**Background**

Farm co-operatives and spraying contractors treat small, steep or wet fields that a tractor can't enter. Today they walk them with knapsack sprayers. They want a battery-powered six-rotor crop spraying drone, ordered from an agricultural equipment catalogue, that one operator drives to the field, fills by hand and flies. We expect to build 200 a year.

**Goals**

- Carry 8 litres of spray mix, up to 9 kg.
- Empty a full tank in one flight, on one charge, within 8 minutes.
- Cover a strip at least 3 m wide with the nozzles 1 m above the crop.
- If one rotor stops, stay upright and come down under control. It may turn on the way.
- Pack for the road into 1 m × 1 m of floor and 0.8 m of height. Simple hand tools are allowed.
- Open for draining and cleaning without tools, and fill through an opening at least 45 mm wide.

**Constraints**

- Take-off mass below 25 kg, the limit of the lighter class of unmanned aircraft in many countries.
- No more than 2.2 m across when ready to fly, so that it can start from a farm track.
- Withstand a level landing at 3 g with a full tank.
- Work in dust, sun and its own spray drift, and stand rinsing with a garden hose from above and from the sides.
- Propellers, nozzle tips and the filler cap get lost or worn in the field, so they must be standard catalogue items.
- The maker has a general light-engineering workshop for machining, sheet work, welding, printing and assembly. Outside firms supply castings, mouldings, extrusions, composites, springs, electronics and surface treatment.

# The design

**Lifting 9 kg on six rotors**

I budget 10.8 kg for the aircraft with its battery. With 9 kg of liquid it takes off at 19.8 kg, or 194 N. In hover that is 32 N a rotor. I size the drive for 35 N, which would carry 21.4 kg, because the mass budget is the number I trust least.

If one rotor stops, the controller must also unload the one opposite. The other four then carry 194 / 4 = 49 N each. So each rotor needs well over 49 N, and I design for 69 N at peak: 414 N in all, 2.1 times the weight.

The propeller can't grow freely. Six on a circle, with 65 mm between neighbouring discs, reach 2.2 m across at about 690 mm diameter. That would save power, but the arms grow by about 105 mm, and since I fold them downward the legs would have to grow as much. A 585 mm propeller (23 × 8.8 inch) on a 650 mm radius gives 1,885 mm across and does the job.

That propeller needs about 1.0 N m in loaded hover at 3,250 rpm and 2.0 N m at 4,700 rpm, where it would give 73 N, a little more than the 69 N I ask for. The motor is a bought 72 × 12 mm outrunner set, rated at 1.3 N m with 2.1 N m peak. The peak margin is only 5% on an estimated torque, so it isn't shown: the propeller must be measured, and a stronger motor chosen if this one falls short. It drives directly, without a reducer. Two sealed 6900 bearings carry a 10 mm shaft, and thrust passes through the lower one, whose static rating of over 1 kN dwarfs 69 N.

The battery is a 12-cell pack, 44.4 V and 8 Ah. I estimate 55 A in hover full and 23 A empty, so 39 A on average. Two 110-015 flat-fan nozzles pass about 1.18 l/min at 3 bar and empty 8 litres in 6.8 minutes, using 39 × 6.8 / 60 = 4.4 Ah. Six motors at 28 A draw 168 A at peak, so the main plug is rated for 200 A peak.

**Arms that thrust holds open**

Folding sideways is awkward. Neighbouring hinges are about 200 mm apart and the motor sits 453 mm from its hinge, so an arm swung aside by about 75 degrees hits its neighbour unless that one swings too. All six would have to be moved together, a little at a time. I fold the arms down instead, by 85 degrees. The pivot is 521 mm above the ground. A folded motor ends about 30 mm above the ground, and the pods of the two side arms pass only about 6 mm over the skids. That sets the height of the whole machine.

The pivot pin lies 12 mm below the arm's axis. Thrust therefore closes the joint: 69 N × 453 mm = 31 N m presses the red socket against the fork's face. With 30 mm from pin to upper edge, that is 1.04 kN, or 27 MPa of shear in the 5 mm pin. The latch carries no thrust. It holds the arm up on the ground, and in the air if its rotor stops: an estimated 0.9 kg at 3 g, taken at the motor, gives 12 N m and 0.32 kN at the lock pin. A lever with a 4 degree wedge slot pulls the pin in and takes up the play, and a ball plunger keeps the lever shut. Two polyurethane washers brake an unlocked arm, so that it should sink and not drop.

The arm is a bought carbon tube, 30 × 1 mm. At the socket's mouth it sees 69 N × 407 mm = 28 N m, or 44 MPa. The same tube in aluminium would weigh about 100 g against 57 g.

One 7 mm cable runs through each fork and tube to a speed controller in the pod under the motor. The bushes have an 11.5 mm bore so that the small plug passes. Slack lies coiled in the tube for the fold, and the cable is tied down near both plugs.

**Hub**

Two 1.5 mm aluminium plates stand 36 mm apart, 352 mm across flats, with the six forks screwed between them. Carbon plates would save roughly 0.35 kg for the pair. I stay with aluminium because it takes pressed-in nuts and tapped holes, and I pay in mass. Laser cutting suits 200 a year. Routed phenolic panels close the sides, with foam at the forks. The battery sits on a gasketed lid over the flight controller, and the distribution board comes out at the rear, once the panel there, its post and the cables in the way are removed.

**Liquid, from filler to crop**

The tank is a 354 mm bowl hung under the hub's centre, so the balance hardly shifts as it empties and nearly everything drains to one sump. A closed hollow shape at 200 a year points to rotational moulding in HDPE, 3 mm thick. Both necks carry the standard 63-400 bottle thread, so a catalogue cap fits the filler. The mould parts through both neck axes, so the threads draw straight off.

The sump cap is a union nut round a flanged outlet. Unscrewed by hand, it slides down the stem while elbow and hose stay connected. A bought 48 V diaphragm pump, 2 l/min and up to 4 bar, hangs from the landing gear's cross tube.

I considered nozzles on the arms, but then hoses would cross the folds. A separate boom puts the nozzles 1,316 mm apart, almost under the two side motors, where the downwash carries the spray into the crop. The price is that the boom lies beneath those two arms. Each half therefore swings aside on a sprung swivel before its arm can fold.

**Legs**

Two bent hoops of 14 × 1.5 mm 6061 tube stand on skids. At 3 g each of four legs takes 19.8 × 29.4 / 4 = 146 N. Ignoring the help of the brace, the lever from skid to hub post is 248 − 81 = 167 mm, giving 24 N m. Where a pin hole weakens the top run, about 133 mm³ of section modulus is left: 183 MPa, against a yield of about 240 MPa. A landing taken entirely on one skid doubles the load on its legs, and at 3 g the 366 MPa bends a hoop. The brief asks only for a level landing, so I accept this: a bent hoop can be replaced.

The joints are milled tees, each closed on both its tubes by one screw, with spring pins where a tube must not slip. At 2,000 tees a year, milling needs no casting tool, and no weld softens the tube.

**Building it**

Forks and board go on the lower plate first. The arms follow, with their cables drawn outward from the hub before the pods are shut. Then come panels, upper plate and tank hangers, the front leg frame, the tank, the brace with its pump, the rear leg frame, and the booms. Lid and battery follow, then the propellers, and the main plug is closed last.

**Check against the brief**

- 8 litres, 9 kg: the mass is met, 414 N of thrust for 194 N. The volume isn't shown: bowl and cylinder hold 4.6 + 3.5 = 8.1 litres before the lug recesses come off, and the crown stays as air above the liquid. I must work it out for the thickest wall, and raise the shoulder if it is too little.
- Full tank in one flight within 8 minutes: 6.8 minutes and 4.4 of 8 Ah by calculation, or 6.8 × √1.125 = 7.2 minutes with the densest mix; to be tested.
- 3 m strip: 1.32 m between nozzles plus 2.86 m of a 110 degree fan at 1 m gives 4.2 m; downwash will change it, so to be tested.
- One rotor stopped: thrust suffices, 49 N of 69 N, but heading is lost, and about 1.4 N m is a little over the motors' continuous rating. The supplier must say how long they bear that, and the descent must fit; to be tested.
- Packed size: met, about 0.89 × 0.85 m and 0.68 m high, with booms aside and propellers off. Neighbouring propellers would cross, so twelve screws must be undone. That is the clumsiest part of the design.
- Draining and cleaning without tools: met, sump cap and strainer come off by hand. Filler opening: met at the mouth, 53.6 mm against 45 mm, but the hub overhangs its rear 15 mm and leaves 39 mm clear from above, so it must be filled from the front with a spout or hose. The neck must move 7 mm forward, unless the buyer agrees to that.
- Below 25 kg: met at 19.8 kg on budget, and still met at about 21.4 kg, which I expect if the aluminium hub and fittings come out heavy; the first one must be weighed.
- 2.2 m across: met, 1.89 m.
- 3 g level landing: to be tested. The hoops hold by calculation, at 183 MPa, but tees, bearers and hub plates need a drop test.
- Dust, sun, drift and rinsing: to be tested. The hub's lower slots are open as drains, so it must not be hosed from below, and dust and drift can reach the board. The board's coating and the tank's UV grade must still be specified.
- Standard spares: met for nozzle tips and filler cap. The propellers are bought in too, but the supplier must confirm their 8 mm bore and two M3 holes 22 mm apart as a stock pattern.

design.py (build123d, millimetres) builds the pieces and their assembly, and ends with product, the parts list, where each made piece names the folder of its shop programs. Its other words: bodies: what moves as one, the first standing still; joins: how the copies of a body hold; joints: a tree, each at 0 in the pose drawn; after: joints that move first; holds_by: the pair that keeps a setting, or hand, or load; stops: copies that meet at the end of a range; followers: pushed along until they touch; cables: drawn only; order: each copy with the way it comes from, and how far; show: about six seconds of the product at work; comes_out: pulls right out; carries: the load of its use; yearly: how many are made in a year; spec: the ratings, loads, sizes and flows of such a product; drives: what moves each axis; tools: tool points with their payload; balances: it walks, flies, swims or balances. Part 1 of 4:

FILE: design.py
"""Six-rotor crop sprayer with folding arms, a tank that takes 8 litres under its air dome, and a two-nozzle boom."""

import functools
import math

from build123d import *


UP, DOWN = (Align.CENTER, Align.CENTER, Align.MIN), (Align.CENTER, Align.CENTER, Align.MAX)
PITCH = {3: 0.5, 4: 0.7, 5: 0.8, 8: 1.25, 10: 1.5}  # metric coarse threads
CLEAR = {3: 3.4, 4: 4.5, 5: 5.5}  # clearance holes
LEAD_IN = 0.4  # chamfer at bores, spigots and shaft ends
SLIT = 1.5  # of every pinch clamp
PRESS = 0.02  # interference of dowels
CLAMP_PLAY = 0.1  # of a tube in its clamp before the screw is drawn up; it covers the tube's tolerance

# Layout: x along the boom, y from front to rear, z up
ARM_COUNT = 6
ARM_Z = 533  # the arms' axes over the ground
MOTOR_R = 650
BLADE_ANGLES = (88, -30, 9, 92, -27, 29)

PLATE_T, PANEL_T = 1.5, 2
HUB_GAP = 36
HUB_FLAT = 176  # centre to a side of the hexagon
UPPER_END = 200  # centre to a cut corner
LOWER_END = 190.5  # clear of the folded socket's ears
CHIN_NOTCH = (20.4, 21.5, 0.5)  # width, end behind the stop face, corner
PLATE_CORNER = 3
PANEL_R = 172.5  # centre to the middle of a panel's thickness
PANEL_L = 158
TAB_L, TAB_PITCH, TAB_ROOT = 16, 90, 1.4
TAB_SLOT = (19.4, 2.4, 0.4)  # length, width, corner. The upper slots are filled with silicone, the lower ones drain the hub
CORNER_SEAL, CORNER_SEAL_X = (10, 10), -17.5  # foam on both sides of each fork, into which the panels' ends press
SPACER_D, SPACER_THREAD = 6, 8
SPACER_OUTER_R, SPACER_INNER_R = 165, 84
REAR_ANGLE, REAR_PLAY, REAR_POST = 90, 0.4, (8, 12)  # the rear panel comes off, and the board slides out there
HATCH, HATCH_CORNER = (66, 148), 6  # under the battery, over the flight controller, the power terminals and the board's screws
LID, LID_T, LID_CORNER = (100, 180), 5, 4  # it is also the battery's tray, and holds the straps outside its gasket
LID_RECESS, LID_GASKET_W, LID_GASKET_T, LID_GASKET_PLAY = 2, 5, 3, 0.25  # the lid seats on the deck when the foam is squeezed by a third
LID_SCREW_X, LID_SCREW_Y, CLINCH_HOLE, LID_SINK_D = 42, 84, 4.2, 6.72  # countersunk M3 in self-clinching nuts
GROMMET_HOLE, GROMMET_BORE, GROMMET_FLANGE, GROMMET_SKIN = 12, 8, (16, 2), 0.8  # a blind grommet for each lead; an XT30 plug or a lug passes the plate's hole
LEAD_GROMMETS = [(135, -27), (120, -18)]  # plus and minus
ANTENNA_GROMMET_AT, PUMP_GROMMET_AT = (0, -110), (-127, 86)
DECK_Z = ARM_Z + HUB_GAP / 2 + PLATE_T  # top of the upper plate
FLOOR_Z = ARM_Z - HUB_GAP / 2  # top of the lower plate
BELLY_Z = FLOOR_Z - PLATE_T

# Folding hinge, measured from the fork's stop face and the arm's axis
HINGE_R = 203
FORK_L, FORK_W, FORK_HEEL = 43, 20, 7
FORK_WEB, FORK_PRONG, FORK_ROOT = 17, 7, 4.5
FORK_SCREWS_X, FORK_SCREW_Y = (-38, -25), 6.5
FORK_BOSS_D, FORK_BOSS_HOLE = 11, 11.8  # the spindle's seat rises through the upper plate and has play in it
CHIN_BACK, CHIN_Z, CHIN_BLEND = -18, -23.5, 3.2  # the fold's stop
CHIN_RELIEF_AT, CHIN_RELIEF_D = (-10, -19.5), 4.5  # room for the edge of the socket's heel
BUSH_D, BUSH_BORE, BUSH_FLANGE = 13, 11.5, (15, 1)  # lines the cable's way, and an XT30 plug passes it
BUSH_L, POD_BUSH_L = 17, 7  # in the fork and in the motor mount
CABLE_WAY_Z = 2
PIVOT_X, PIVOT_Z, PIVOT_D = -6, -12, 5
PIVOT_PLAY, PIVOT_HEAD_D, PIVOT_HEAD_H = 0.03, 8, 1.5
PIVOT_PRESS, PIVOT_SEAT_L = 0.025, 5  # the pin is tight in the socket's first ear
PIVOT_GROOVE_D, PIVOT_GROOVE_W, PIVOT_TIP = 4, 0.8, 1.5  # for an E-clip DIN 6799 4
FOLD = 85  # degrees, downward
SOCKET_L, SOCKET_W, SOCKET_TOP, SOCKET_ROOT, SOCKET_BEVEL = 40, 34, 21.5, 5, 1.5
PIVOT_GROOVE_Z = SOCKET_W + 0.1
PIVOT_END = PIVOT_GROOVE_Z + PIVOT_GROOVE_W + PIVOT_TIP
EAR_R, EAR_GAP = 6, 22.4
PIVOT_WASHER = (5.3, 11, 1.5)  # polyurethane; the ears squeeze both to 1.2, and they brake the arm with 3 N m
SOCKET_BACK, SOCKET_WAY_D, SOCKET_SLIT_X = 2, 17, 13
PINCH_X, PINCH_Z, PINCH_W = 35.5, 18, 14
NOTCH_X, NOTCH_Z, NOTCH_R = 29, 15, 3  # room for the pinch screw's head
LOCK_PIN_X, LOCK_PIN_D, LOCK_PIN_L, LOCK_PIN_Z = 7, 5, 16, 13.5  # it also keys the tube
LEVER_X = -11
LEVER_R, LEVER_W, LEVER_H, LEVER_TAIL_W, LEVER_WAIST = 24, 14, 13, 7, (-13, -6)
LEVER_CORNER, LEVER_BLEND = 2, 6
LEVER_BOSS_D, LEVER_BOSS_H = 13, 2  # lifts it over the screw heads
LEVER_BORE, LEVER_SINK_D, LEVER_SINK_Z = 8, 11.5, 8
LEVER_LIFT = 0.8  # working height of the wave washer beneath it
SPINDLE_D, SPINDLE_PLAY, SPINDLE_SUNK = 8, 0.03, 5.5  # it stands in the fork, so that its screw bears no bending
SPINDLE_HEAD_D, SPINDLE_HEAD_H, SPINDLE_BORE = 11, 1.5, 4.2
SPINDLE_RELIEF = 1  # a round undercut at the head, for the quench and the grinding wheel
SPINDLE_L = SPINDLE_SUNK + LEVER_LIFT + LEVER_SINK_Z
LOCK_R = LOCK_PIN_X - LEVER_X
LOCK_SLOT_W, LOCK_SLOT_Z, LOCK_SLOT_ARC, LOCK_PAST = 6, 10, 36, 13  # the slot runs on past the straight lever, for tolerances and wear
LOCK_CAM = (-0.5, -1.3)  # the slot's centre: its flank is a self-locking 4 degree wedge that has taken up all play when the lever is straight
LOCK_MOUTH_D, LOCK_MOUTH_ARC = 7, 24  # the slot's lead-in
LOCK_SWING = 180 - math.degrees(math.asin((LEVER_TAIL_W + LOCK_PIN_D) / 2 / LOCK_R))  # until the tail meets the pin
LOCK_RANGE = (0, round(LOCK_SWING, 1))
CATCH, CATCH_AT, CATCH_GAP = (5, 12, 3, 0.9), (-31.5, -4.4), 0.2  # a ball plunger behind the shut lever's tail: thread, length, ball, stroke
CATCH_HOLE = 5.8  # in the upper plate
CATCH_RAMP, CATCH_RAMP_X, CATCH_RAMP_R = 0.8, -16.5, 2  # chamfers on which the tail rides over the ball: size, end, run-out
CATCH_Z = HUB_GAP / 2 + PLATE_T + LEVER_LIFT + LEVER_BOSS_H - CATCH_GAP

# Arm tube and motor mount, measured from the rotor's axis
ARM_D, ARM_WALL = 30, 1
POD_D, POD_H = 68, 34
POD_NECK_X, SLEEVE_END_X, SLEEVE_BLEND = -36, -76, 6.5
SLEEVE_FLOOR_X, SLEEVE_SLIT_X, SLEEVE_SLIT, KEY_SCREW_X = -38, -51, 2.5, -44
KEEL_W, POD_LUG_L, POD_LUG_Z, POD_PINCH_Z = 12, 10, -25, -20.5
KEEL_Z = -19  # wall for the key screw's thread
POD_ROOM_D, POD_DECK, POD_WAY_Z = 64, 4, -5
POD_BOSS_R, POD_BOSS_D, POD_BOSS_ANGLES, POD_BOSS_BLEND = 29, 8, (0, 135, 225), 5.5
COVER_T, COVER_SEAT_D, COVER_D, COVER_THREAD = 2, 66, 65.4, 8
PHASE_SLOT, PHASE_SLOT_Y = (17, 7), 26  # the motor's MR30 plug passes it
PHASE_PITCH, PHASE_LOOP_PITCH = 3.5, 2.4  # of the motor's three leads, in that plug and side by side
PHASE_LOOP_X, PHASE_LOOP_Y, PHASE_LOOP_Z = 21, (14.5, 0), (1.6, 5.6)  # they lie in a loop over the controller, and reach it while the cover is off
POD_VENT_D, POD_VENT_Z, POD_VENT_STEP, POD_VENT_COUNT = 2.5, -10, 12, 5
ARM_START = HINGE_R + SOCKET_BACK
ARM_L = MOTOR_R + SLEEVE_FLOOR_X - ARM_START
ARM_PIN_HOLE, ARM_KEY_HOLE = 5.2, 3.2
ARM_PIN_X, ARM_KEY_X = LOCK_PIN_X - SOCKET_BACK, ARM_L + KEY_SCREW_X - SLEEVE_FLOOR_X
ESC_SIZE, ESC_X = (38, 36, 14), 5.5
ESC_PORT_Z, ESC_THROTTLE_Y, ESC_PHASE_Y = 9, 10, 8  # its three sockets
POD_ANCHOR_X, HUB_ANCHOR_X = -26.5, 115  # the arm's cable is tied down just behind each of its plugs
ANCHOR, ANCHOR_TOP_W, ANCHOR_FLOOR, ANCHOR_WELL_D = (8, 13, 6), 10, 2, 6  # a screwed tie saddle
ANCHOR_TIE_W, ANCHOR_TIE_T, ANCHOR_TIE_HEAD, ANCHOR_BRIDGE_Z = 2.5, 1, (4.5, 3.5, 4.5), 4.7
SLACK_X, SLACK_R, SLACK_PITCH, SLACK_TURNS = 255, 9, 90, 3.5  # between the anchors it lies in a coil in the tube, with 60 mm to spare; a fold draws 23

# Motor: 72 x 12 outrunner, 130 rpm/V. Heights are over the arm's axis
MOTOR_PCD, PILOT_D, PILOT_Z = 35, 26, 14  # four M4
FLANGE_D, FLANGE_TOP, STEP_D = 44, 23, 30
STACK_Z, STACK_H, STATOR_D, STATOR_BORE = 25, 12, 72, 28
SLOTS, YOKE_D, TOOTH_W, SHOE_T, SHOE_GAP = 24, 46, 3, 1.5, 2
STATOR_VENTS, STATOR_VENT_R, STATOR_VENT_W, STATOR_VENT_ARC = 8, 17.75, 4.5, 22  # cooling windows inside the yoke
COIL_W, COIL_END = 5.8, 2.5
POLES, AIR_GAP, MAGNET_GAP = 28, 0.3, 1.5
BASE_TOP, BASE_BORE = 40, 19
BEARING_BORE, BEARING_D, BEARING_W = 10, 22, 6  # 6900
BALL_CIRCLE, BALL_D = 16, 3
BEARING_SEAT, JOURNAL = BEARING_D - 0.01, BEARING_BORE - 0.01  # M6 and g5: the outer rings are tight, the inner rings slide
BEARING_Z = (POD_H / 2, BASE_TOP - BEARING_W)
SLIP = 0.04  # play of pilots and bonded seats
PRELOAD_WASHER = (10.2, 16, 0.2, 1.2)  # bore, outside, sheet, working height; it presses both bearings with 30 N
END_PLAY = 0.2  # of both bearings, their rings' widths and the circlip: the washer takes it up, and is drawn so far into the bell
SHAFT_END, SHAFT_SEAT_Z, SHAFT_PRESS = 13, 41.5, 0.03  # it is pressed through the bell from above
SHAFT_HEAD_D, SHAFT_HEAD_H, SHAFT_HEAD_PLAY = 14, 2.5, 0.02  # the head takes the bell's thrust and centres the propeller seat
CLIP_GROOVE_D, CLIP_GROOVE_W, CLIP_T = 9.6, 1.1, 1  # for a circlip DIN 471 10 x 1
CLIP_Z = BEARING_Z[0] - CLIP_T  # the groove's lower flank, which preload and thrust draw against the circlip
BELL_D, BELL_BOTTOM, BELL_SEAM, BELL_SHOULDER, BELL_TOP, BELL_TOP_D = 79, 18, 41, 44, 49, 68
RING_BORE = 76.6
SPIGOT_Z, SPIGOT_BORE = 37.5, 74
BELL_HUB_D, BELL_HUB_Z, BELL_ROOM_D, BELL_WEB = 28, 42.5, 64, 2.5
BELL_NOSE_D, BELL_NOSE_Z = PRELOAD_WASHER[1], BASE_TOP + PRELOAD_WASHER[3] - END_PLAY  # bears on the preload washer
BELL_VENTS, BELL_VENT_R, BELL_VENT_W, BELL_VENT_ARC = 12, 34, 5, 14
SEAT_D, SEAT_H, SEAT_FOOT_D, SEAT_FLANGE = 34, 16, 32, 5
PROP_PCD, PROP_BORE, SEAT_BOSS_D, SEAT_BOSS_H = 22, 8, 7.97, 4  # two M3
SEAT_RECESS, SEAT_CORE, SEAT_THREAD = 3, (12, 12), 9  # depth of the pilot, lightening hole, depth of the M3 threads
SEAT_PCD, SEAT_WELL_D, SEAT_GRIP = 22, 6, 4  # four M3 bolt it to the bell, sunk under the propeller's hub
CAP_D, CAP_T, CAP_NOSE_D, CAP_NOSE_H, CAP_TIP_D, CAP_H = 29, 3, 15, 7, 5, 10

# Propeller, 23 x 8.8 inch: 35 N in loaded hover at 3250 rpm, 73 N for 2 N m at 4700 rpm
PROP_D, PROP_HUB_D, PROP_HUB_T, PROP_EDGE, PROP_HOLE = 585, 32, 5, 0.5, 3.2
BLADE = [  # radius, chord, pitch angle, thickness, rise of the chord's middle
    (0, 26, 0, 3.8, 0), (10, 26, 1, 3.8, 0), (20, 28, 7, 3.8, 0.2), (34, 38, 18, 4.2, 2.5), (50, 52, 21, 4.4, 6.5), (70, 61, 20, 4.2, 9),
    (95, 61, 17, 4, 8.5), (120, 58, 14, 3.8, 7), (150, 53, 12, 3.4, 5.6), (180, 47, 10.5, 3.1, 4.5), (210, 41, 9.5, 2.8, 3.7),
    (240, 35, 8.5, 2.4, 3.2), (262, 30, 8, 2.1, 3.6), (280, 25, 8, 1.8, 4.5), (PROP_D / 2, 17, 8, 1.5, 5.5)]
FOIL = [(0.1, 0.7, 0.44), (0.3, 1, 0.93), (0.55, 0.82, 0.96), (0.8, 0.42, 0.58)]  # shares of the chord from the leading edge, of the thickness and of the camber
HUB_FOIL = [(0.15, 0.6, 0), (0.38, 0.95, 0), (0.62, 0.95, 0), (0.85, 0.6, 0)]
CAMBER = 0.04  # of the chord
PROP_Z = BELL_TOP + SEAT_H + PROP_HUB_T / 2

# Landing gear
GEAR_D, GEAR_WALL = 14, 1.5
HOOP_Y, HOOP_Z, HOOP_BEND, SPLAY = 118, 492, 45, 13
SKID_X, SKID_L = 248, 472
CUSHION_D, CUSHION_L = 46, 90
CUSHION_BORE = GEAR_D + 0.1  # room for the adhesive
SKID_Z = CUSHION_D / 2
BRACE_Z = 264
TEE_D, TEE_BRANCH_D, TEE_RUN, TEE_FLOOR, TEE_END, TEE_SCREW_X = 19, 18.5, 20, 14, 30, 10.5
GEAR_PIN_D, GEAR_PIN_L, GEAR_PIN_IN = 3, 10, 8  # spring pins key the tubes, this far from their ends
BEARER_W, BEARER_T, POST_D, POST_X = 14, 5, 11, 81  # a post stands over each saddle
PILLAR_D, PILLAR_BORE = 8, 4.3  # over each post, so that both plates and the forks beside them bear the gear
PILLAR_SPIGOT_D, PILLAR_SPIGOT_L, PILLAR_HOLE = 6, 1.3, 6.2
SADDLE_L, SADDLE_W, SADDLE_WALL, SADDLE_SCREW_Y, SADDLE_GAP = 12, 28, 2.5, 10.5, 0.2
BEARER_CORNER, BEARER_BLEND, SADDLE_THREAD, SADDLE_CORNER = 2, 4.5, 10, 3
BEARER_Z = HOOP_Z + GEAR_D / 2


def leg_x(z):
    return SKID_X - (z - SKID_Z) * math.tan(math.radians(SPLAY))


RAIL_L = 2 * (HOOP_Y - TEE_FLOOR)
CROSS_L = round(2 * (leg_x(BRACE_Z) - TEE_FLOOR), 1)
RAIL_PINS, CROSS_PINS = [RAIL_L / 2], [GEAR_PIN_IN, CROSS_L - GEAR_PIN_IN]

# Tank. Heights are over the ground
TANK_R, TANK_WALL, BOWL_R, BOWL_Z, SHOULDER_Z = 177, 3, 217, 346, 478
CROWN_R, CROWN_Z, CROWN_EDGE = 100, 508, 12
SUMP_Z, SUMP_CAP_D, SUMP_CAP_H = 326, 72, 18
SUMP_FLUTES, SUMP_FLUTE_D, SUMP_FLUTE_DEEP, SUMP_FLUTE_H = 8, 8, 1.2, 12
SUMP_RELIEF_D = 63  # run-out of the cap's thread
BELLY_EDGE, TANK_EDGE, TANK_COVE, NECK_COVE, RECESS_EDGE = 30, 6, 4, 3, 6
NECK_Y, NECK_R, NECK_TOP, NECK_KNEE = -188, 31, 493, 450
NECK_DOME = 8  # the moulded dome is cut off
NECK_ROOT_D, NECK_CREST_W, NECK_PITCH, NECK_FLANK = 59.6, 1, 4.23, 30  # bottle finish 63-400, moulded on the filler and on the sump
NECK_THREAD_L, NECK_STEP, NECK_LEAD, NECK_TURNS = 11, 11.5, 2.4, 1.5  # the filler cap's skirt, the neck's step and the ridge's outer end, all from the mouth
NECK_THREAD_Z = -NECK_LEAD - NECK_TURNS * NECK_PITCH
CLOSURE_D, CLOSURE_CORE_D, CLOSURE_GROOVE_W = 62.7, 60.3, 1.8  # the caps' 63-400 thread: major, minor, the groove's floor
CLOSURE_RUN_OUT, CLOSURE_SHIFT = 1.3, 0.58  # it ends short of the mouth, and the gasket holds it on one flank of the ridge
GASKET, GASKET_FITTED = (50, 62.4, 3), 2.1  # pressed in behind the filler cap's thread: bore, outside, thickness
RECESS_X, RECESS_Y, LUG_BOTTOM, LUG_TOP = 104, 90, 432, 457
HANGER_X, HANGER_Y, HANGER_D = 117, 105, 8
HANGER_WAY = 8.2  # each hanger rises through the lower plate to the deck, so that both plates bear its side load
HANGER_HOLE, HANGER_SPIGOT, HANGER_THREAD = 9.5, 6, 10
LUG_BUSH, LUG_BUSH_FLANGE, LUG_BUSH_FITTED = (9.7, 6), (16, 2), 1.7  # rubber in both ends of a lug shares the load and takes up the scatter of the tank's shrinkage
LUG_WASHER, HANGER_WASHER = (6.4, 18, 1.6), (4.3, 16, 1.2)  # above and below each lug
HANGER_TOP, HANGER_SHOULDER, HANGER_END = DECK_Z - PLATE_T, LUG_TOP + LUG_BUSH_FITTED + LUG_WASHER[2], LUG_BOTTOM - LUG_BUSH_FITTED
OUTLET_D, OUTLET_L = 23, 17.5
OUTLET_HOLE, OUTLET_FLANGE_D, OUTLET_FLANGE_T = 23.5, 60, 3  # the sump cap turns on the outlet and draws its flange up
OUTLET_SEAT_D, OUTLET_LIP, OUTLET_DISH_D, OUTLET_DISH = 57.8, 1, 48, 1.5  # a lip grips the strainer, and a dish drains it
OUTLET_BORE, OUTLET_THREAD, ELBOW_STUD_L = 11.8, 10, 7  # tapped G1/4
STRAINER, STRAINER_FITTED, STRAINER_MESH_T = (50, 58, 2.5), 2.1, 0.3  # its rim is the sump's gasket: bore, outside, thickness
OUTLET_TOP = TANK_WALL + OUTLET_FLANGE_T
SUMP_MOUTH = SUMP_Z + OUTLET_TOP + STRAINER_FITTED
FILLER_D, FILLER_WALL, FILLER_DISH_D, FILLER_DISH_Z = 66, 2, 44, -6  # a screw cap with a sunken top
FILLER_RIBS, FILLER_RIB_D = 24, 2  # for a gloved hand
VENT_STEM_D, VENT_VALVE_D, VENT_D, VENT_R = 3, 14, 1.5, 4.5  # an umbrella valve lets air in and no liquid out

# Pump, its hangers and the hoses
G14, G18 = (13.16, 1.337), (9.73, 0.907)  # pipe threads: diameter, pitch
PUMP_Z = 206
PUMP_CAN_D, PUMP_END_D, PUMP_BODY_D = 54, 57, 58
PUMP_BACK, PUMP_END_L, PUMP_SEAM, PUMP_HEAD_END, PUMP_SWITCH_END = -80, 6, 26, 76, 100
PUMP_SWITCH, PUMP_SWITCH_Z = (32, 38), -6
PUMP_BOSS_D, PUMP_BOSS_Y, PUMP_BOSS_Z = 10, 23.5, 10  # along both sides of the cam housing
PORT_X, PORT_Z, PORT_D, PORT_END, PORT_FLOOR, COUPLING_D, COUPLING_L = 66, 9, 22, 38, 24, 24, 7
CARTRIDGE_D, CARTRIDGE_L = 17, 8
PUMP_SHAFT_D, ARMATURE_D, DIAPHRAGM_T, PISTON_R, PISTON_D, WOBBLE = 5, 34, 2, 13, 16, 3
PUMP_FEET_X, PUMP_FOOT_Y = (-51, 17), 35
PUMP_FOOT_D, PUMP_FOOT_H, PUMP_FOOT_NECK, PUMP_BASE_T, PUMP_TOP = 11, 9, 8, 3, 240
PUMP_HANGER_T, PUMP_HANGER_WEB, PUMP_HANGER_FOOT = 8, 12, 7
RING_WALL, RING_LUG_W, RING_LUG_H, RING_SCREW, RING_CORNER, RING_BLEND = 3, 12, 8.5, 4.5, 1.5, 3.5  # lug and screw are measured from the bore
BIG_HOSE, SMALL_HOSE = (12, 8), (8, 5)
COLLAR_H, COLLAR_L, COLLAR_WALL = 3, 5, 1.2  # of the push-in fittings' release collars
ELBOW_TURN, ELBOW_AXIS, ELBOW_REACH, ELBOW_FLOOR = -102, 17.5, 30, 7
SUCTION_SAG, DELIVERY_SAG = (22, -92, 238), (32, 92, 240)
SPLITTER_X, SPLITTER_TILT, SPLITTER_D, SPLITTER_L = -17, 35, 16, 44
SPLITTER_BRANCH_D, SPLITTER_BRANCH_L, SPLITTER_FLOOR, SPLITTER_TIE_X = 18, 28, 9, 14
SPLITTER_Y = (GEAR_D + SPLITTER_D) / 2 * math.cos(math.radians(SPLITTER_TILT))
SPLITTER_Z = BRACE_Z + (GEAR_D + SPLITTER_D) / 2 * math.sin(math.radians(SPLITTER_TILT))

# Boom
BOOM_D, BOOM_WALL, BOOM_START = 18, 1, 85
SWIVEL_X, SWIVEL_T = 154, 15
SWIVEL_BORE = 5.1
SWIVEL_Y, SWIVEL_EYE, SWIVEL_LUG_H, SWIVEL_WASHER = -23, 8, 10, 1.2
SWIVEL_WALL = 3.5  # from either tube to the swivel's face
DISC_SPRING, DISC_STACK = (5.2, 10, 0.5, 0.75), 1.06  # DIN 2093 A 10; two nested ones, pressed to this height, load the swivel with 650 N
DISC_SEAT = (5.3, 10, 1)  # the steel washer under them
DETENT, DETENT_Y = (8, 16, 4.5, 1.5), 17  # a ball plunger finds the spraying position: thread, length, ball, stroke
DETENT_SINK_D, DETENT_PILOT, DETENT_RAMP = 3.6, (1.5, 3), 1
BOOM_Z = BRACE_Z - (GEAR_D + BOOM_D) / 2 - 2 * SWIVEL_WALL - SWIVEL_WASHER
BOOM_SWING = (-68.8, 57.2)  # until the tube meets a leg
BOOM_ASIDE = 55  # lets the arm above it fold
NOZZLE_X = 658
HOLDER_D, HOLDER_TOP_D, HOLDER_BOTTOM, HOLDER_TOP, HOLDER_EDGE = 27, 25, -21, 16, 1.5
HOLDER_FLOOR, BOOM_KEY_HOLE, NOZZLE_STUD, NOZZLE_STUD_L = 7, 4.1, 10, 11
BOOM_L = NOZZLE_X + HOLDER_FLOOR - BOOM_START
NOZZLE_D, NOZZLE_L, NOZZLE_WAY = 20, 72, 6
INLET_Z, INLET_D, INLET_L, INLET_TAIL = -12, 15, 27, 20
VALVE_Z, VALVE_SLOPE, VALVE_L, VALVE_CAP_D, VALVE_CAP_L = -28, 40, 34, 39, 24
TIP_CAP_D, TIP_CAP_L, TIP_NECK_D, TIP_NECK_L, TIP_D, TIP_L = 27, 16, 21, 23, 15, 29
TIP_WINGS, TIP_WING_T, TIP_WING_DROP = 34, 4, 2
BOOM_TIES_X, LEG_TIES_Z = (242, 485), (295, 400)
TIE_W, TIE_T, TIE_HEAD = 3.6, 1.2, (6.4, 4.6, 6.2)

# Battery, mast and electronics
BATTERY, BATTERY_EDGE, PAD_T = (84, 180, 60), 4, 2
SLEEVE_LAP, SLEEVE_T = 9, 0.5  # the pack's shrink sleeve laps over both of its ends
BATTERY_Z = DECK_Z + LID_T + PAD_T
STRAP_Y, STRAP_W, STRAP_T = 58, 20, 1.5
STRAP_BAR, STRAP_SLOT, STRAP_WAY = 6, (2.5, 23), (9.5, 30, 3.2)  # a bar in the lid's edge, the slot behind it, and the way under it with its corner
MAST_Y, MAST_D, MAST_L = -135, 5, 99
FOOT_D, FOOT_T, FOOT_POST_D, FOOT_H = 22, 3, 12, 26
FOOT_SOCKET, FOOT_THREAD, MAST_HOLE = 12, 8, 5.1
DISH_D, DISH_T, DISH_NECK_D, DISH_H, DISH_SOCKET = 40, 2, 9, 13, 9
ANTENNA_D, ANTENNA_H = 54, 10
MAST_Z = DECK_Z + FOOT_H - FOOT_SOCKET
DISH_Z = MAST_Z + MAST_L - DISH_SOCKET
MAIN_PLUG_AT, MAIN_PLUG_WAY = (113, 17, 594), (-0.15, 0.9, -0.4)
CHARGE_PLUG_AT, CHARGE_PLUG_WAY = (250, 45, 598), (-0.65, 0, -0.76)
BOARD_FLAT, BOARD_T, BOARD_CORNER, BOARD_HOLE_AT, BOARD_HOLE, STANDOFF_H = 75, 2, 6, (30, 52), 3.2, 8
QS8, XT90 = (29, 14, 24), (22, 11, 22)  # width, height, length
XT60, XT30, MR30, XH10, GH3 = (16, 8.2, 18), (10.2, 5.2, 13), (13.2, 5.2, 10), (27.4, 6, 9), (6.5, 4.2, 6)
XT60_POLES, XT30_POLES = (16.35, 7.2, 2.7), (14.05, 5, 1.9)  # AMASS pins: behind the mouth, pitch, hole
TERMINALS, TERMINAL, TERMINAL_THREAD = ((18, 27), (18, 42)), (10, 10, 8), 7.5  # plus and minus, M5
TERMINAL_ROWS, TERMINAL_PITCH, TERMINAL_HOLE = 4, 2.54, 1.5
TERMINAL_PIN_D, TERMINAL_PIN_L = TERMINAL_HOLE + PRESS, 3.5  # square press-fit pins whose corners cut into the plating, drawn round
CABLE_LUG_T, CABLE_LUG_D, CABLE_LUG_BARREL = 1.5, 7, (8, 20)
BOOT_WALL, BOOT_GRIP, BOOT_H, BOOT_HOOD = 1.5, 0.2, 17, 14  # covers a terminal, its screw and the lug up to its sleeve
LEAD_D, ARM_CABLE_D, PUMP_CABLE_D, ANTENNA_CABLE_D = 6, 7, 5, 3
XT60_SIGNAL, XT60_SIGNAL_SLOT = 12.7, (2, 1)
ARM_SOCKET_AT, PUMP_SOCKET_AT, SIGNAL_SOCKET_Y = (77, 18), (77, -19), -44  # mouths, along and across an arm
PUMP_SOCKET_ARM = 2
CONTROLLER, CONTROLLER_PAD_T = (52, 36, 15), 3
RECEIVER, RECEIVER_AT = (40, 24, 12), (-102, 36)
AERIAL_X, AERIAL_Y, AERIAL_HOLE = 35, 162, 6.5  # two whips stand out under the hub's rear edge, clear of the metal plates
AERIAL_D, AERIAL_BASE, AERIAL_L, AERIAL_DROOP, AERIAL_SPLAY = 9, 13, 90, 30, 35
SMA, SMA_L, SMA_ENGAGED, SMA_TAIL, SMA_NUT = (6.35, 0.706), 11, 6, 10, (7.9, 1.8)  # bulkhead socket, 1/4-36
LAMP_D, LAMP_H, LAMP_HOLE, LAMP_AT = 20, 8, 9, (-20, 150)  # its lead's GH plug passes the hole
BOARD_Z = FLOOR_Z + STANDOFF_H
BOARD_TOP = BOARD_Z + BOARD_T


def polar(radius, angle):
    return radius * math.cos(math.radians(angle)), radius * math.sin(math.radians(angle))


ARM_ANGLES = [360 / ARM_COUNT * k for k in range(ARM_COUNT)]
SIDE_ANGLES = [a + 180 / ARM_COUNT for a in ARM_ANGLES]
FORK_SCREWS = [(x, s * FORK_SCREW_Y) for x in FORK_SCREWS_X for s in (1, -1)]
PANEL_ANGLES = [a for a in SIDE_ANGLES if a != REAR_ANGLE]
SPACERS = [*(polar(SPACER_OUTER_R, a) for a in PANEL_ANGLES), (SPACER_INNER_R, 0), (-SPACER_INNER_R, 0)]
SPACER_SCREWS = [*SPACERS, polar(SPACER_OUTER_R, REAR_ANGLE)]
LID_SCREWS = [(sx * LID_SCREW_X, sy * LID_SCREW_Y) for sy in (1, 0, -1) for sx in (1, -1)]
SPINDLES = [polar(HINGE_R + LEVER_X, a) for a in ARM_ANGLES]
STANDOFFS = [(sx * BOARD_HOLE_AT[0], sy * BOARD_HOLE_AT[1]) for sy in (1, -1) for sx in (1, -1)]
AERIALS = [(AERIAL_X, AERIAL_Y), (-AERIAL_X, AERIAL_Y)]
HANGERS = [(sx * HANGER_X, sy * HANGER_Y) for sy in (-1, 1) for sx in (1, -1)]
POSTS = [(x, y) for y in (-HOOP_Y, HOOP_Y) for x in (-POST_X, POST_X)]
SADDLE_SCREWS = [(sx * POST_X, sy * SADDLE_SCREW_Y) for sx in (1, -1) for sy in (1, -1)]
MOTOR_SCREWS = [polar(MOTOR_PCD / 2, 45 + 90 * k) for k in range(4)]
COVER_SCREWS = [polar(POD_BOSS_R, a) for a in POD_BOSS_ANGLES]
POD_VENTS = [side + POD_VENT_STEP * (k - (POD_VENT_COUNT - 1) / 2) for side in (90, 270) for k in range(POD_VENT_COUNT)]
PROP_SCREWS = [(0, PROP_PCD / 2), (0, -PROP_PCD / 2)]
SEAT_SCREWS = [polar(SEAT_PCD / 2, 45 + 90 * k) for k in range(4)]
HUB_ANCHOR_AT = (HUB_ANCHOR_X, ARM_SOCKET_AT[1])
ANCHOR_SCREWS = [tuple(Vector(HUB_ANCHOR_AT).rotate(Axis.Z, a))[:2] for a in ARM_ANGLES]


def facing(at, way):
    """The place at a point whose z looks along a direction."""
    return Plane(at, z_dir=way).location


def bore(d, depth):
    """A round hole, down from each of the present locations."""
    Cylinder(d / 2, depth, align=DOWN, mode=Mode.SUBTRACT)


def tapped(d, depth):
    """A blind thread, with its core hole three pitches deeper."""
    bore(d, depth)
    bore(d - PITCH[d], depth + 3 * PITCH[d])


def mouth(d):
    """The lead-in chamfer of a bore."""
    Cone(d / 2, d / 2 + LEAD_IN, LEAD_IN, align=DOWN, mode=Mode.SUBTRACT)


def rod(d, z0, z1, mode=Mode.ADD):
    with Locations((0, 0, z0)):
        Cylinder(d / 2, z1 - z0, align=UP, mode=mode)


def rim(builder, d, z):
    """The round edges of this diameter at this height."""
    return [e for e in builder.edges().filter_by(GeomType.CIRCLE) if abs(e.radius - d / 2) < 1e-3 and abs(e.arc_center.Z - z) < 1e-3]


def corners(sketch, *points):
    return [sketch.vertices().sort_by_distance((*p, 0))[0] for p in points]


def creases(part):
    """The edges at which two faces meet at an angle."""
    normals = {}
    for face in part.faces():
        for edge in face.edges():
            normals.setdefault(edge, []).append(face.normal_at(edge @ 0.5))
    return [edge for edge, n in normals.items() if len(n) == 2 and n[0].get_angle(n[1]) > 5]


def tube(d, wall, length):
    with BuildPart() as piece:
        with BuildSketch():
            Circle(d / 2)
            Circle(d / 2 - wall, mode=Mode.SUBTRACT)
        extrude(amount=length)
    return piece.part


def slab(width, length, height, corner):
    with BuildPart() as piece:
        with BuildSketch():
            RectangleRounded(width, length, corner)
        extrude(amount=height)
    return piece.part


# ---------------------------------------------------------------- hub


def hub_plate(end, sides):
    """What both plates share: the hexagon with cut corners, the fork and spacer holes and the panels' slots."""
    with BuildSketch() as plate:
        RegularPolygon(HUB_FLAT, ARM_COUNT, major_radius=False)
        RegularPolygon(end, ARM_COUNT, major_radius=False, rotation=SIDE_ANGLES[0], mode=Mode.INTERSECT)
        fillet(plate.vertices(), PLATE_CORNER)
        with PolarLocations(HINGE_R, ARM_COUNT), Locations(*FORK_SCREWS):
            Circle(CLEAR[3] / 2, mode=Mode.SUBTRACT)
        with Locations(*SPACER_SCREWS):
            Circle(CLEAR[3] / 2, mode=Mode.SUBTRACT)
        with Locations(*[Rot(0, 0, a) * Pos(PANEL_R, 0) for a in sides]), GridLocations(0, TAB_PITCH, 1, 2):
            RectangleRounded(*TAB_SLOT, rotation=90, mode=Mode.SUBTRACT)
    return plate.sketch


def make_upper_plate():
    with BuildPart() as plate:
        extrude(hub_plate(UPPER_END, PANEL_ANGLES), amount=PLATE_T)
        for places, d in ((SPINDLES, FORK_BOSS_HOLE), (LID_SCREWS, CLINCH_HOLE), ([*POSTS, *HANGERS, (0, MAST_Y)], CLEAR[4]), ([*LEAD_GROMMETS, ANTENNA_GROMMET_AT], GROMMET_HOLE)):
            with Locations(*places):
                Hole(d / 2)
        with PolarLocations(HINGE_R, ARM_COUNT), Locations(CATCH_AT):
            Hole(CATCH_HOLE / 2)
        with BuildSketch():
            RectangleRounded(*HATCH, HATCH_CORNER)
        extrude(amount=PLATE_T, mode=Mode.SUBTRACT)
    return plate.part


def make_lower_plate():
    width, end, corner = CHIN_NOTCH
    with BuildPart() as plate:
        extrude(hub_plate(LOWER_END, SIDE_ANGLES), amount=PLATE_T)
        with BuildSketch(), PolarLocations(HINGE_R, ARM_COUNT):
            RectangleRounded(2 * end, width, corner)
        extrude(amount=PLATE_T, mode=Mode.SUBTRACT)
        for places, d in ((STANDOFFS, CLEAR[3]), (HANGERS, HANGER_WAY), (POSTS, PILLAR_HOLE), (AERIALS, AERIAL_HOLE), ([PUMP_GROMMET_AT], GROMMET_HOLE), ([LAMP_AT], LAMP_HOLE)):
            with Locations(*places):
                Hole(d / 2)
        with Locations(*ANCHOR_SCREWS):
            Hole(3 / 2)  # M3 for the cables' anchors
    return plate.part


def make_side_panel():
    with BuildPart() as panel:
        with BuildSketch() as flat:
            Rectangle(PANEL_L, HUB_GAP)
            with GridLocations(TAB_PITCH, 0, 2, 1):
                Rectangle(TAB_L, HUB_GAP + 2 * PLATE_T)
            fillet([v for v in flat.vertices() if abs(v.X) < PANEL_L / 2 - 1 and abs(v.Y) < HUB_GAP / 2 + 1], TAB_ROOT)
        extrude(amount=PANEL_T)
    return panel.part


def make_rear_panel():
    """It stands on its lower tabs, and tilts out once its screw is undone."""
    with BuildPart() as panel:
        add(make_side_panel())
        with Locations((0, HUB_GAP / 2 - REAR_PLAY, 0)):
            Box(PANEL_L, HUB_GAP, PANEL_T, align=(Align.CENTER, Align.MIN, Align.MIN), mode=Mode.SUBTRACT)
        Hole(CLEAR[3] / 2)
    return panel.part


def make_rear_post():
    """The rear spacer, with a face and a thread for the rear panel."""
    face = PANEL_R - PANEL_T / 2 - SPACER_OUTER_R
    with BuildPart() as post:
        with Locations((0, face, 0)):
            Box(*REAR_POST, HUB_GAP, align=(Align.CENTER, Align.MAX, Align.MIN))
        with Locations((0, 0, HUB_GAP), Rot(180, 0, 0)):
            tapped(3, SPACER_THREAD)
        with Locations(facing((0, face, HUB_GAP / 2), (0, 1, 0))):
            bore(3, REAR_POST[1])
    return post.part


def round_hatch(margin):
    """The hatch's outline with a margin all round: width, length, corner."""
    return HATCH[0] + 2 * margin, HATCH[1] + 2 * margin, HATCH_CORNER + margin


def make_hatch_lid():
    reach, length, corner = STRAP_WAY
    with BuildPart() as lid:
        with BuildSketch():
            RectangleRounded(*LID, LID_CORNER)
            with GridLocations(LID[0] - 2 * STRAP_BAR - STRAP_SLOT[0], 2 * STRAP_Y, 2, 2):
                SlotOverall(STRAP_SLOT[1], STRAP_SLOT[0], rotation=90, mode=Mode.SUBTRACT)
        extrude(amount=LID_T)
        with BuildSketch():
            RectangleRounded(*round_hatch(LID_GASKET_W + LID_GASKET_PLAY))
            with GridLocations(LID[0], 2 * STRAP_Y, 2, 2):
                RectangleRounded(2 * reach, length, corner)
        extrude(amount=LID_RECESS, mode=Mode.SUBTRACT)
        with Locations(*[(x, y, LID_T) for x, y in LID_SCREWS]):
            CounterSinkHole(CLEAR[3] / 2, LID_SINK_D / 2, counter_sink_angle=90)
    return lid.part


def make_lid_gasket():
    with BuildPart() as gasket:
        with BuildSketch():
            RectangleRounded(*round_hatch(LID_GASKET_W))
            RectangleRounded(*round_hatch(0), mode=Mode.SUBTRACT)
        extrude(amount=LID_GASKET_T)
    return gasket.part


def make_corner_seal():
    with BuildPart() as seal:
        Box(*CORNER_SEAL, HUB_GAP)
    return seal.part


def make_plate_spacer():
    with BuildPart() as spacer:
        rod(SPACER_D, 0, HUB_GAP)
        chamfer(spacer.edges().filter_by(GeomType.CIRCLE), LEAD_IN)
        with Locations((0, 0, HUB_GAP), Rot(180, 0, 0)):
            tapped(3, SPACER_THREAD)
    return spacer.part


# ---------------------------------------------------------------- folding hinge


def chin_x(z):
    """Where the folded socket's heel lies at this height."""
    cos, sin = polar(1, FOLD)
    return PIVOT_X - (EAR_R + (z - PIVOT_Z) * cos) / sin


def fork_side():
    """Web, prongs and chin."""
    bottom = -HUB_GAP / 2
    with BuildSketch() as side:
        Rectangle(FORK_L, HUB_GAP, align=(Align.MAX, Align.CENTER))
        with Locations((-FORK_WEB, 0)):
            RectangleRounded(FORK_L, HUB_GAP - 2 * FORK_PRONG, FORK_ROOT, align=(Align.MAX, Align.CENTER), mode=Mode.SUBTRACT)
        fillet(corners(side, (0, bottom)), FORK_HEEL)
        Polygon((CHIN_BACK, bottom), (CHIN_BACK, CHIN_Z), (chin_x(CHIN_Z), CHIN_Z), (chin_x(bottom), bottom), align=None)
        fillet(corners(side, (CHIN_BACK, bottom)), CHIN_BLEND)
    return side.sketch


def make_hinge_fork():
    with BuildPart() as fork:
        with BuildSketch(Plane.XZ):
            add(fork_side())
            for place, d in (((PIVOT_X, PIVOT_Z), PIVOT_D), (CHIN_RELIEF_AT, CHIN_RELIEF_D)):
                with Locations(place):
                    Circle(d / 2, mode=Mode.SUBTRACT)
        extrude(amount=FORK_W / 2, both=True)
        with Locations(facing((0, 0, CABLE_WAY_Z), (1, 0, 0))):
            bore(BUSH_D, FORK_WEB + FORK_ROOT)
            mouth(BUSH_D)
        with Locations(*FORK_SCREWS):
            Hole(3 / 2)  # M3 through both prongs
        with Locations(CATCH_AT):
            Hole(CATCH[0] / 2)  # M5 in the upper prong
            bore(CLEAR[5], HUB_GAP / 2)  # the plunger and its driver pass the lower one
        with Locations((LEVER_X, 0, HUB_GAP / 2 + PLATE_T)):
            Cylinder(FORK_BOSS_D / 2, PLATE_T, align=DOWN)
            bore(SPINDLE_D, SPINDLE_SUNK)
            mouth(SPINDLE_D)
            bore(4, HUB_GAP / 2 - CABLE_WAY_Z)  # M4 for the spindle's screw
    return fork.part


def make_hinge_socket():
    heel = PIVOT_Z - EAR_R
    with BuildPart() as socket:
        with BuildSketch(Plane.YZ):
            Circle(SOCKET_W / 2)
            Rectangle(SOCKET_W, SOCKET_TOP, align=(Align.CENTER, Align.MIN))
        extrude(amount=SOCKET_L)
        with BuildSketch(Plane.XZ):  # the square root and the ears
            with Locations((0, heel)):
                Rectangle(SOCKET_ROOT, SOCKET_TOP - heel, align=Align.MIN)
            with Locations((PIVOT_X, PIVOT_Z)):
                Rectangle(-PIVOT_X, 2 * EAR_R, align=(Align.MIN, Align.CENTER))
                Circle(EAR_R)
                Circle(PIVOT_D / 2, mode=Mode.SUBTRACT)
        extrude(amount=SOCKET_W / 2, both=True)
        Box(SOCKET_L, EAR_GAP, 2 * SOCKET_TOP, align=(Align.MAX, Align.CENTER, Align.CENTER), mode=Mode.SUBTRACT)
        with BuildSketch(Plane.YZ.offset(PIVOT_X - EAR_R)):  # leads the ears over the friction washers
            Rectangle(EAR_GAP + 2 * LEAD_IN, 2 * SOCKET_TOP)
        extrude(amount=2 * LEAD_IN, taper=45, mode=Mode.SUBTRACT)
        chamfer(socket.edges().filter_by(Axis.X).group_by(Axis.Z)[-1], SOCKET_BEVEL)
        with Locations(facing((SOCKET_L, 0, 0), (1, 0, 0))):
            bore(ARM_D + CLAMP_PLAY, SOCKET_L - SOCKET_BACK)
            mouth(ARM_D + CLAMP_PLAY)
        with Locations(facing((SOCKET_BACK, 0, CABLE_WAY_Z), (1, 0, 0))):
            bore(SOCKET_WAY_D, SOCKET_BACK)
        with Locations(facing((0, 0, CABLE_WAY_Z), (-1, 0, 0))):
            mouth(SOCKET_WAY_D)
        with BuildSketch(Plane.XY.offset(NOTCH_Z)):
            with Locations((NOTCH_X, PINCH_W / 2)):
                RectangleRounded(SOCKET_L, SOCKET_W, NOTCH_R, align=Align.MIN)
            mirror(about=Plane.XZ)
        extrude(amount=SOCKET_TOP, mode=Mode.SUBTRACT)
        with BuildSketch():
            with Locations((SOCKET_L, 0)):
                SlotCenterToCenter(2 * (SOCKET_L - SOCKET_SLIT_X), SLIT)
        extrude(amount=SOCKET_TOP, mode=Mode.SUBTRACT)
        with Locations(facing((PINCH_X, PINCH_W / 2, PINCH_Z), (0, 1, 0))):
            bore(CLEAR[3], PINCH_W / 2)
            bore(3, PINCH_W)
        with Locations((LOCK_PIN_X, 0, SOCKET_TOP)):
            bore(LOCK_PIN_D - PRESS, SOCKET_TOP)
            mouth(LOCK_PIN_D - PRESS)
    return socket.part


def make_pivot_pin():
    with BuildPart() as pin:
        rod(PIVOT_HEAD_D, -PIVOT_HEAD_H, 0)
        rod(PIVOT_D + PIVOT_PRESS, 0, PIVOT_SEAT_L)
        rod(PIVOT_D - PIVOT_PLAY, PIVOT_SEAT_L, PIVOT_GROOVE_Z)
        rod(PIVOT_GROOVE_D, PIVOT_GROOVE_Z, PIVOT_GROOVE_Z + PIVOT_GROOVE_W)
        rod(PIVOT_D - PIVOT_PLAY, PIVOT_GROOVE_Z + PIVOT_GROOVE_W, PIVOT_END)
        chamfer(pin.edges().group_by(Axis.Z)[-1], LEAD_IN)
    return pin.part


def make_lever_spindle():
    shank = SPINDLE_D - SPINDLE_PLAY
    with BuildPart() as spindle:
        with BuildSketch(Plane.XZ):
            Rectangle(shank / 2, SPINDLE_L, align=Align.MIN)
            with Locations((shank / 2, SPINDLE_RELIEF / 2)):
                Circle(SPINDLE_RELIEF / 2, mode=Mode.SUBTRACT)
            Rectangle(SPINDLE_HEAD_D / 2, SPINDLE_HEAD_H, align=(Align.MIN, Align.MAX))
        revolve(axis=Axis.Z)
        chamfer(spindle.edges().group_by(Axis.Z)[-1], LEAD_IN)
        Hole(SPINDLE_BORE / 2)
    return spindle.part

def make_lock_lever():
    tail, waist, head = (-LEVER_R, LEVER_TAIL_W / 2), (LEVER_WAIST[0], LEVER_TAIL_W / 2), (LEVER_WAIST[1], LEVER_W / 2)
    half = [(LEVER_R, LEVER_W / 2), head, waist, tail]
    with BuildPart() as lever:
        with BuildSketch(Plane.XY.offset(LEVER_BOSS_H)) as plan:
            Polygon(*half, *[(x, -y) for x, y in half[::-1]], align=None)
            Circle(LEVER_R, mode=Mode.INTERSECT)
            fillet([v for v in plan.vertices() if abs(v.X) < LOCK_R], LEVER_BLEND)
            fillet([v for v in plan.vertices() if abs(v.X) > LOCK_R and abs(v.Y) > 1], LEVER_CORNER)
        extrude(amount=LEVER_H - LEVER_BOSS_H)
        rod(LEVER_BOSS_D, 0, LEVER_BOSS_H)
        with BuildSketch():  # the slot that hooks behind the lock pin
            with Locations(LOCK_CAM):
                SlotArc(Edge.make_circle(LOCK_R, start_angle=-LOCK_SLOT_ARC, end_angle=LOCK_PAST), LOCK_SLOT_W)
            with Locations(polar(LOCK_R, -LOCK_MOUTH_ARC)):
                Circle(LOCK_MOUTH_D / 2)
        extrude(amount=LOCK_SLOT_Z, mode=Mode.SUBTRACT)
        with BuildSketch(Plane.XY.offset(LEVER_BOSS_H)):  # the catch's ramps
            with Locations((-LEVER_R, 0)), GridLocations(0, LEVER_TAIL_W + 2 * (CATCH_RAMP_R - CATCH_RAMP), 1, 2):
                SlotCenterToCenter(2 * (LEVER_R + CATCH_RAMP_X), 2 * CATCH_RAMP_R)
        extrude(amount=2 * CATCH_RAMP, taper=45, mode=Mode.SUBTRACT)
        with Locations((0, 0, LEVER_H)):
            CounterBoreHole(LEVER_BORE / 2, LEVER_SINK_D / 2, LEVER_H - LEVER_SINK_Z)
    return lever.part


# ---------------------------------------------------------------- arm and motor mount


def make_arm_tube():
    with BuildPart() as arm:
        with BuildSketch(Plane.YZ):
            Circle(ARM_D / 2)
            Circle(ARM_D / 2 - ARM_WALL, mode=Mode.SUBTRACT)
        extrude(amount=ARM_L)
        with Locations((ARM_PIN_X, 0, ARM_D / 2)):
            bore(ARM_PIN_HOLE, ARM_D / 2)
        with Locations(facing((ARM_KEY_X, 0, -ARM_D / 2), (0, 0, -1))):
            bore(ARM_KEY_HOLE, ARM_D / 2)
    return arm.part


def make_motor_mount():
    top, bottom = POD_H / 2, -POD_H / 2
    with BuildPart() as mount:
        with BuildSketch() as plan:
            Circle(POD_D / 2)
            Rectangle(-POD_NECK_X, POD_H, align=(Align.MAX, Align.CENTER))
            fillet([v for v in plan.vertices() if POD_NECK_X + 1 < v.X < 0], SLEEVE_BLEND)
        extrude(amount=top, both=True)
        with BuildSketch(Plane.YZ.offset(SLEEVE_END_X)) as end:
            Circle(top)
            Rectangle(KEEL_W, -POD_LUG_Z, align=(Align.CENTER, Align.MAX))
            fillet([v for v in end.vertices() if abs(abs(v.X) - KEEL_W / 2) < 0.1 and v.Y > POD_LUG_Z + 1], SLEEVE_BLEND - 1)
        extrude(amount=POD_NECK_X - SLEEVE_END_X)
        with Locations((SLEEVE_END_X + POD_LUG_L, 0, KEEL_Z), (POD_NECK_X, 0, bottom)):  # steps from the lug to the keel and to the pod
            Box(POD_D, POD_D, top, align=(Align.MIN, Align.CENTER, Align.MAX), mode=Mode.SUBTRACT)
        with BuildSketch(Plane.XY.offset(bottom)) as room:
            Circle(POD_ROOM_D / 2)
            with Locations(*COVER_SCREWS):
                Circle(POD_BOSS_D / 2, mode=Mode.SUBTRACT)
            fillet(room.vertices(), POD_BOSS_BLEND)
        extrude(amount=POD_H - POD_DECK, mode=Mode.SUBTRACT)
        rod(COVER_SEAT_D, bottom, bottom + COVER_T, Mode.SUBTRACT)
        with Locations(*[facing((x, y, bottom + COVER_T), (0, 0, -1)) for x, y in COVER_SCREWS]):
            tapped(3, COVER_THREAD)
        with Locations((0, 0, top)):
            bore(PILOT_D, POD_DECK)
            mouth(PILOT_D)
            with Locations(*MOTOR_SCREWS):
                bore(CLEAR[4], POD_DECK)
        with BuildSketch(Plane.XY.offset(top)), Locations((0, PHASE_SLOT_Y)):
            SlotOverall(*PHASE_SLOT)
        extrude(amount=-POD_DECK, mode=Mode.SUBTRACT)
        with Locations(facing((SLEEVE_END_X, 0, 0), (-1, 0, 0))):
            bore(ARM_D + CLAMP_PLAY, SLEEVE_FLOOR_X - SLEEVE_END_X)
            mouth(ARM_D + CLAMP_PLAY)
        with Locations(facing((SLEEVE_FLOOR_X, 0, POD_WAY_Z), (-1, 0, 0))):
            bore(BUSH_D, BUSH_L)
        with BuildSketch():
            with Locations((SLEEVE_END_X, 0)):
                SlotCenterToCenter(2 * (SLEEVE_SLIT_X - SLEEVE_END_X), SLEEVE_SLIT)
        extrude(amount=POD_LUG_Z, mode=Mode.SUBTRACT)
        with Locations(facing((SLEEVE_END_X + POD_LUG_L / 2, KEEL_W / 2, POD_PINCH_Z), (0, 1, 0))):
            bore(CLEAR[3], KEEL_W / 2)
            bore(3, KEEL_W)
        with Locations(facing((KEY_SCREW_X, 0, KEEL_Z), (0, 0, -1))):
            bore(3, top)
        with Locations(*[facing((*polar(POD_D / 2, a), POD_VENT_Z), (*polar(1, a), 0)) for a in POD_VENTS]):
            bore(POD_VENT_D, POD_D - POD_ROOM_D)
    return mount.part


def make_mount_cover():
    with BuildPart() as cover:
        with BuildSketch():
            Circle(COVER_D / 2)
            with Locations(*COVER_SCREWS):
                Circle(CLEAR[3] / 2, mode=Mode.SUBTRACT)
        extrude(amount=COVER_T)
        with Locations((POD_ANCHOR_X, 0)):
            Hole(3 / 2)  # M3 for the cable's anchor
    return cover.part


# ---------------------------------------------------------------- motor and propeller


def make_motor_base():
    with BuildPart() as base:
        rod(PILOT_D - SLIP, PILOT_Z, POD_H / 2)
        rod(FLANGE_D, POD_H / 2, FLANGE_TOP)
        rod(STEP_D, FLANGE_TOP, STACK_Z)
        rod(STATOR_BORE - SLIP, STACK_Z, BASE_TOP)
        chamfer(rim(base, PILOT_D - SLIP, PILOT_Z) + rim(base, STATOR_BORE - SLIP, BASE_TOP), LEAD_IN)
        Hole(BASE_BORE / 2, 2 * BASE_TOP)
        rod(BEARING_SEAT, PILOT_Z, BEARING_Z[0] + BEARING_W, Mode.SUBTRACT)  # seats for 6900 bearings
        rod(BEARING_SEAT, BEARING_Z[1], BASE_TOP, Mode.SUBTRACT)
        chamfer(rim(base, BEARING_SEAT, PILOT_Z) + rim(base, BEARING_SEAT, BASE_TOP), LEAD_IN)
        with Locations(*[(x, y, FLANGE_TOP) for x, y in MOTOR_SCREWS]):
            bore(4, FLANGE_TOP - POD_H / 2)
    return base.part


def make_motor_shaft():
    with BuildPart() as shaft:
        rod(JOURNAL, SHAFT_END, CLIP_Z)
        rod(CLIP_GROOVE_D, CLIP_Z, CLIP_Z + CLIP_GROOVE_W)
        rod(JOURNAL, CLIP_Z + CLIP_GROOVE_W, SHAFT_SEAT_Z)
        rod(BEARING_BORE + SHAFT_PRESS, SHAFT_SEAT_Z, BELL_TOP)
        rod(SHAFT_HEAD_D - SHAFT_HEAD_PLAY, BELL_TOP, BELL_TOP + SHAFT_HEAD_H)
        chamfer(shaft.edges().group_by(Axis.Z)[0] + shaft.edges().group_by(Axis.Z)[-1], LEAD_IN)
    return shaft.part


def make_bell_cap():
    with BuildPart() as cap:
        rod(RING_BORE - SLIP, SPIGOT_Z, BELL_SEAM)
        rod(BELL_D, BELL_SEAM, BELL_SHOULDER)
        with Locations((0, 0, BELL_SHOULDER)):
            Cone(BELL_D / 2, BELL_TOP_D / 2, BELL_TOP - BELL_SHOULDER, align=UP)
        chamfer(rim(cap, RING_BORE - SLIP, SPIGOT_Z), LEAD_IN)
        rod(SPIGOT_BORE, SPIGOT_Z, BELL_SEAM, Mode.SUBTRACT)
        rod(BELL_ROOM_D, BELL_SEAM, BELL_TOP - BELL_WEB, Mode.SUBTRACT)
        rod(BELL_HUB_D, BELL_HUB_Z, BELL_TOP)
        rod(BELL_NOSE_D, BELL_NOSE_Z, BELL_HUB_Z)
        with BuildSketch(Plane.XY.offset(BELL_SEAM)):
            with PolarLocations(0, BELL_VENTS):
                SlotArc(Edge.make_circle(BELL_VENT_R, start_angle=-BELL_VENT_ARC / 2, end_angle=BELL_VENT_ARC / 2), BELL_VENT_W)
        extrude(amount=BELL_TOP - BELL_SEAM, mode=Mode.SUBTRACT)
        with Locations((0, 0, BELL_TOP)):
            bore(BEARING_BORE, BELL_TOP - BELL_NOSE_Z)
            mouth(BEARING_BORE)
            with Locations(*SEAT_SCREWS):
                bore(3, BELL_TOP - BELL_HUB_Z)  # M3 through the hub
    return cap.part


def make_flux_ring():
    with BuildPart() as ring:
        rod(BELL_D, BELL_BOTTOM, BELL_SEAM)
        with Locations((0, 0, BELL_SEAM)):
            bore(RING_BORE, BELL_SEAM)
            mouth(RING_BORE)
    return ring.part


def make_stator_core():
    with BuildPart() as core:
        with BuildSketch():
            Circle(STATOR_D / 2)
            Circle(STATOR_D / 2 - SHOE_T, mode=Mode.SUBTRACT)
            with PolarLocations(STATOR_D / 2, SLOTS, 180 / SLOTS):
                Rectangle(4 * SHOE_T, SHOE_GAP, mode=Mode.SUBTRACT)
            with PolarLocations(0, SLOTS):
                Rectangle(STATOR_D / 2 - SHOE_T / 2, TOOTH_W, align=(Align.MIN, Align.CENTER))
            Circle(YOKE_D / 2)
            Circle(STATOR_BORE / 2, mode=Mode.SUBTRACT)
            with PolarLocations(0, STATOR_VENTS):
                SlotArc(Edge.make_circle(STATOR_VENT_R, start_angle=-STATOR_VENT_ARC / 2, end_angle=STATOR_VENT_ARC / 2), STATOR_VENT_W, mode=Mode.SUBTRACT)
        extrude(amount=STACK_H)
        chamfer(rim(core, STATOR_BORE, 0), LEAD_IN)
    return core.part


def make_stator_winding():
    start, length = YOKE_D / 2 + 0.2, (STATOR_D - YOKE_D) / 2 - SHOE_T - 0.4
    with BuildPart() as winding:
        with BuildSketch(Plane.YZ.offset(start).shift_origin((start, 0, STACK_H / 2))):
            RectangleRounded(COIL_W, STACK_H + 2 * COIL_END, COIL_END)
            Rectangle(TOOTH_W, STACK_H, mode=Mode.SUBTRACT)
        coil = extrude(amount=length, mode=Mode.PRIVATE)
        with PolarLocations(0, SLOTS):
            add(coil)
        with BuildSketch(Plane.XY.offset(-COIL_END - 0.4)):  # the leads from coil to coil
            Circle(start + 3)
            Circle(start + 1, mode=Mode.SUBTRACT)
        extrude(amount=1)
    return winding.part


def make_magnet_set():
    with BuildPart() as magnets:
        with BuildSketch(Plane.XY.offset(-1)):
            Circle((RING_BORE - SLIP) / 2)
            Circle(STATOR_D / 2 + AIR_GAP, mode=Mode.SUBTRACT)
        extrude(amount=STACK_H + 1)
        with PolarLocations(RING_BORE / 2, POLES):  # the lowest millimetre is the spacing cage
            Box(6, MAGNET_GAP, STACK_H, align=UP, mode=Mode.SUBTRACT)
    return magnets.part


def make_propeller_seat():
    """It stays bolted to the bell; the propeller comes off it by its two screws."""
    with BuildPart() as seat:
        rod(SEAT_FOOT_D, 0, SEAT_H - SEAT_FLANGE)
        rod(SEAT_D, SEAT_H - SEAT_FLANGE, SEAT_H)
        rod(SEAT_BOSS_D, SEAT_H, SEAT_H + SEAT_BOSS_H)
        chamfer(rim(seat, SEAT_D, SEAT_H) + rim(seat, SEAT_BOSS_D, SEAT_H + SEAT_BOSS_H), LEAD_IN)
        with Locations(Rot(180, 0, 0)):
            bore(SHAFT_HEAD_D, SEAT_RECESS)
            mouth(SHAFT_HEAD_D)
            bore(*SEAT_CORE)
        with Locations(*[(x, y, SEAT_H) for x, y in SEAT_SCREWS]):
            CounterBoreHole(CLEAR[3] / 2, SEAT_WELL_D / 2, SEAT_H - SEAT_GRIP)
        with Locations(*[(x, y, SEAT_H) for x, y in PROP_SCREWS]):
            tapped(3, SEAT_THREAD)
    return seat.part


def make_propeller_cap():
    with BuildPart() as cap:
        rod(CAP_D, 0, CAP_T)
        rod(CAP_NOSE_D, CAP_T, CAP_NOSE_H)
        with Locations((0, 0, CAP_NOSE_H)):
            Cone(CAP_NOSE_D / 2, CAP_TIP_D / 2, CAP_H - CAP_NOSE_H, align=UP)
        chamfer(rim(cap, CAP_D, CAP_T), LEAD_IN)
        with Locations(*PROP_SCREWS):
            Hole(CLEAR[3] / 2)
    return cap.part


def blade_stations():
    """From tip to tip: x, the leading edge's side, the middles of both edges as (y, z), and the thickness."""
    for side, (radius, chord, angle, thickness, rise) in [(-1, row) for row in BLADE[:0:-1]] + [(1, row) for row in BLADE]:
        across, up = polar(chord / 2, angle)
        yield side * radius, side, (-across, rise - side * up), (across, rise + side * up), thickness
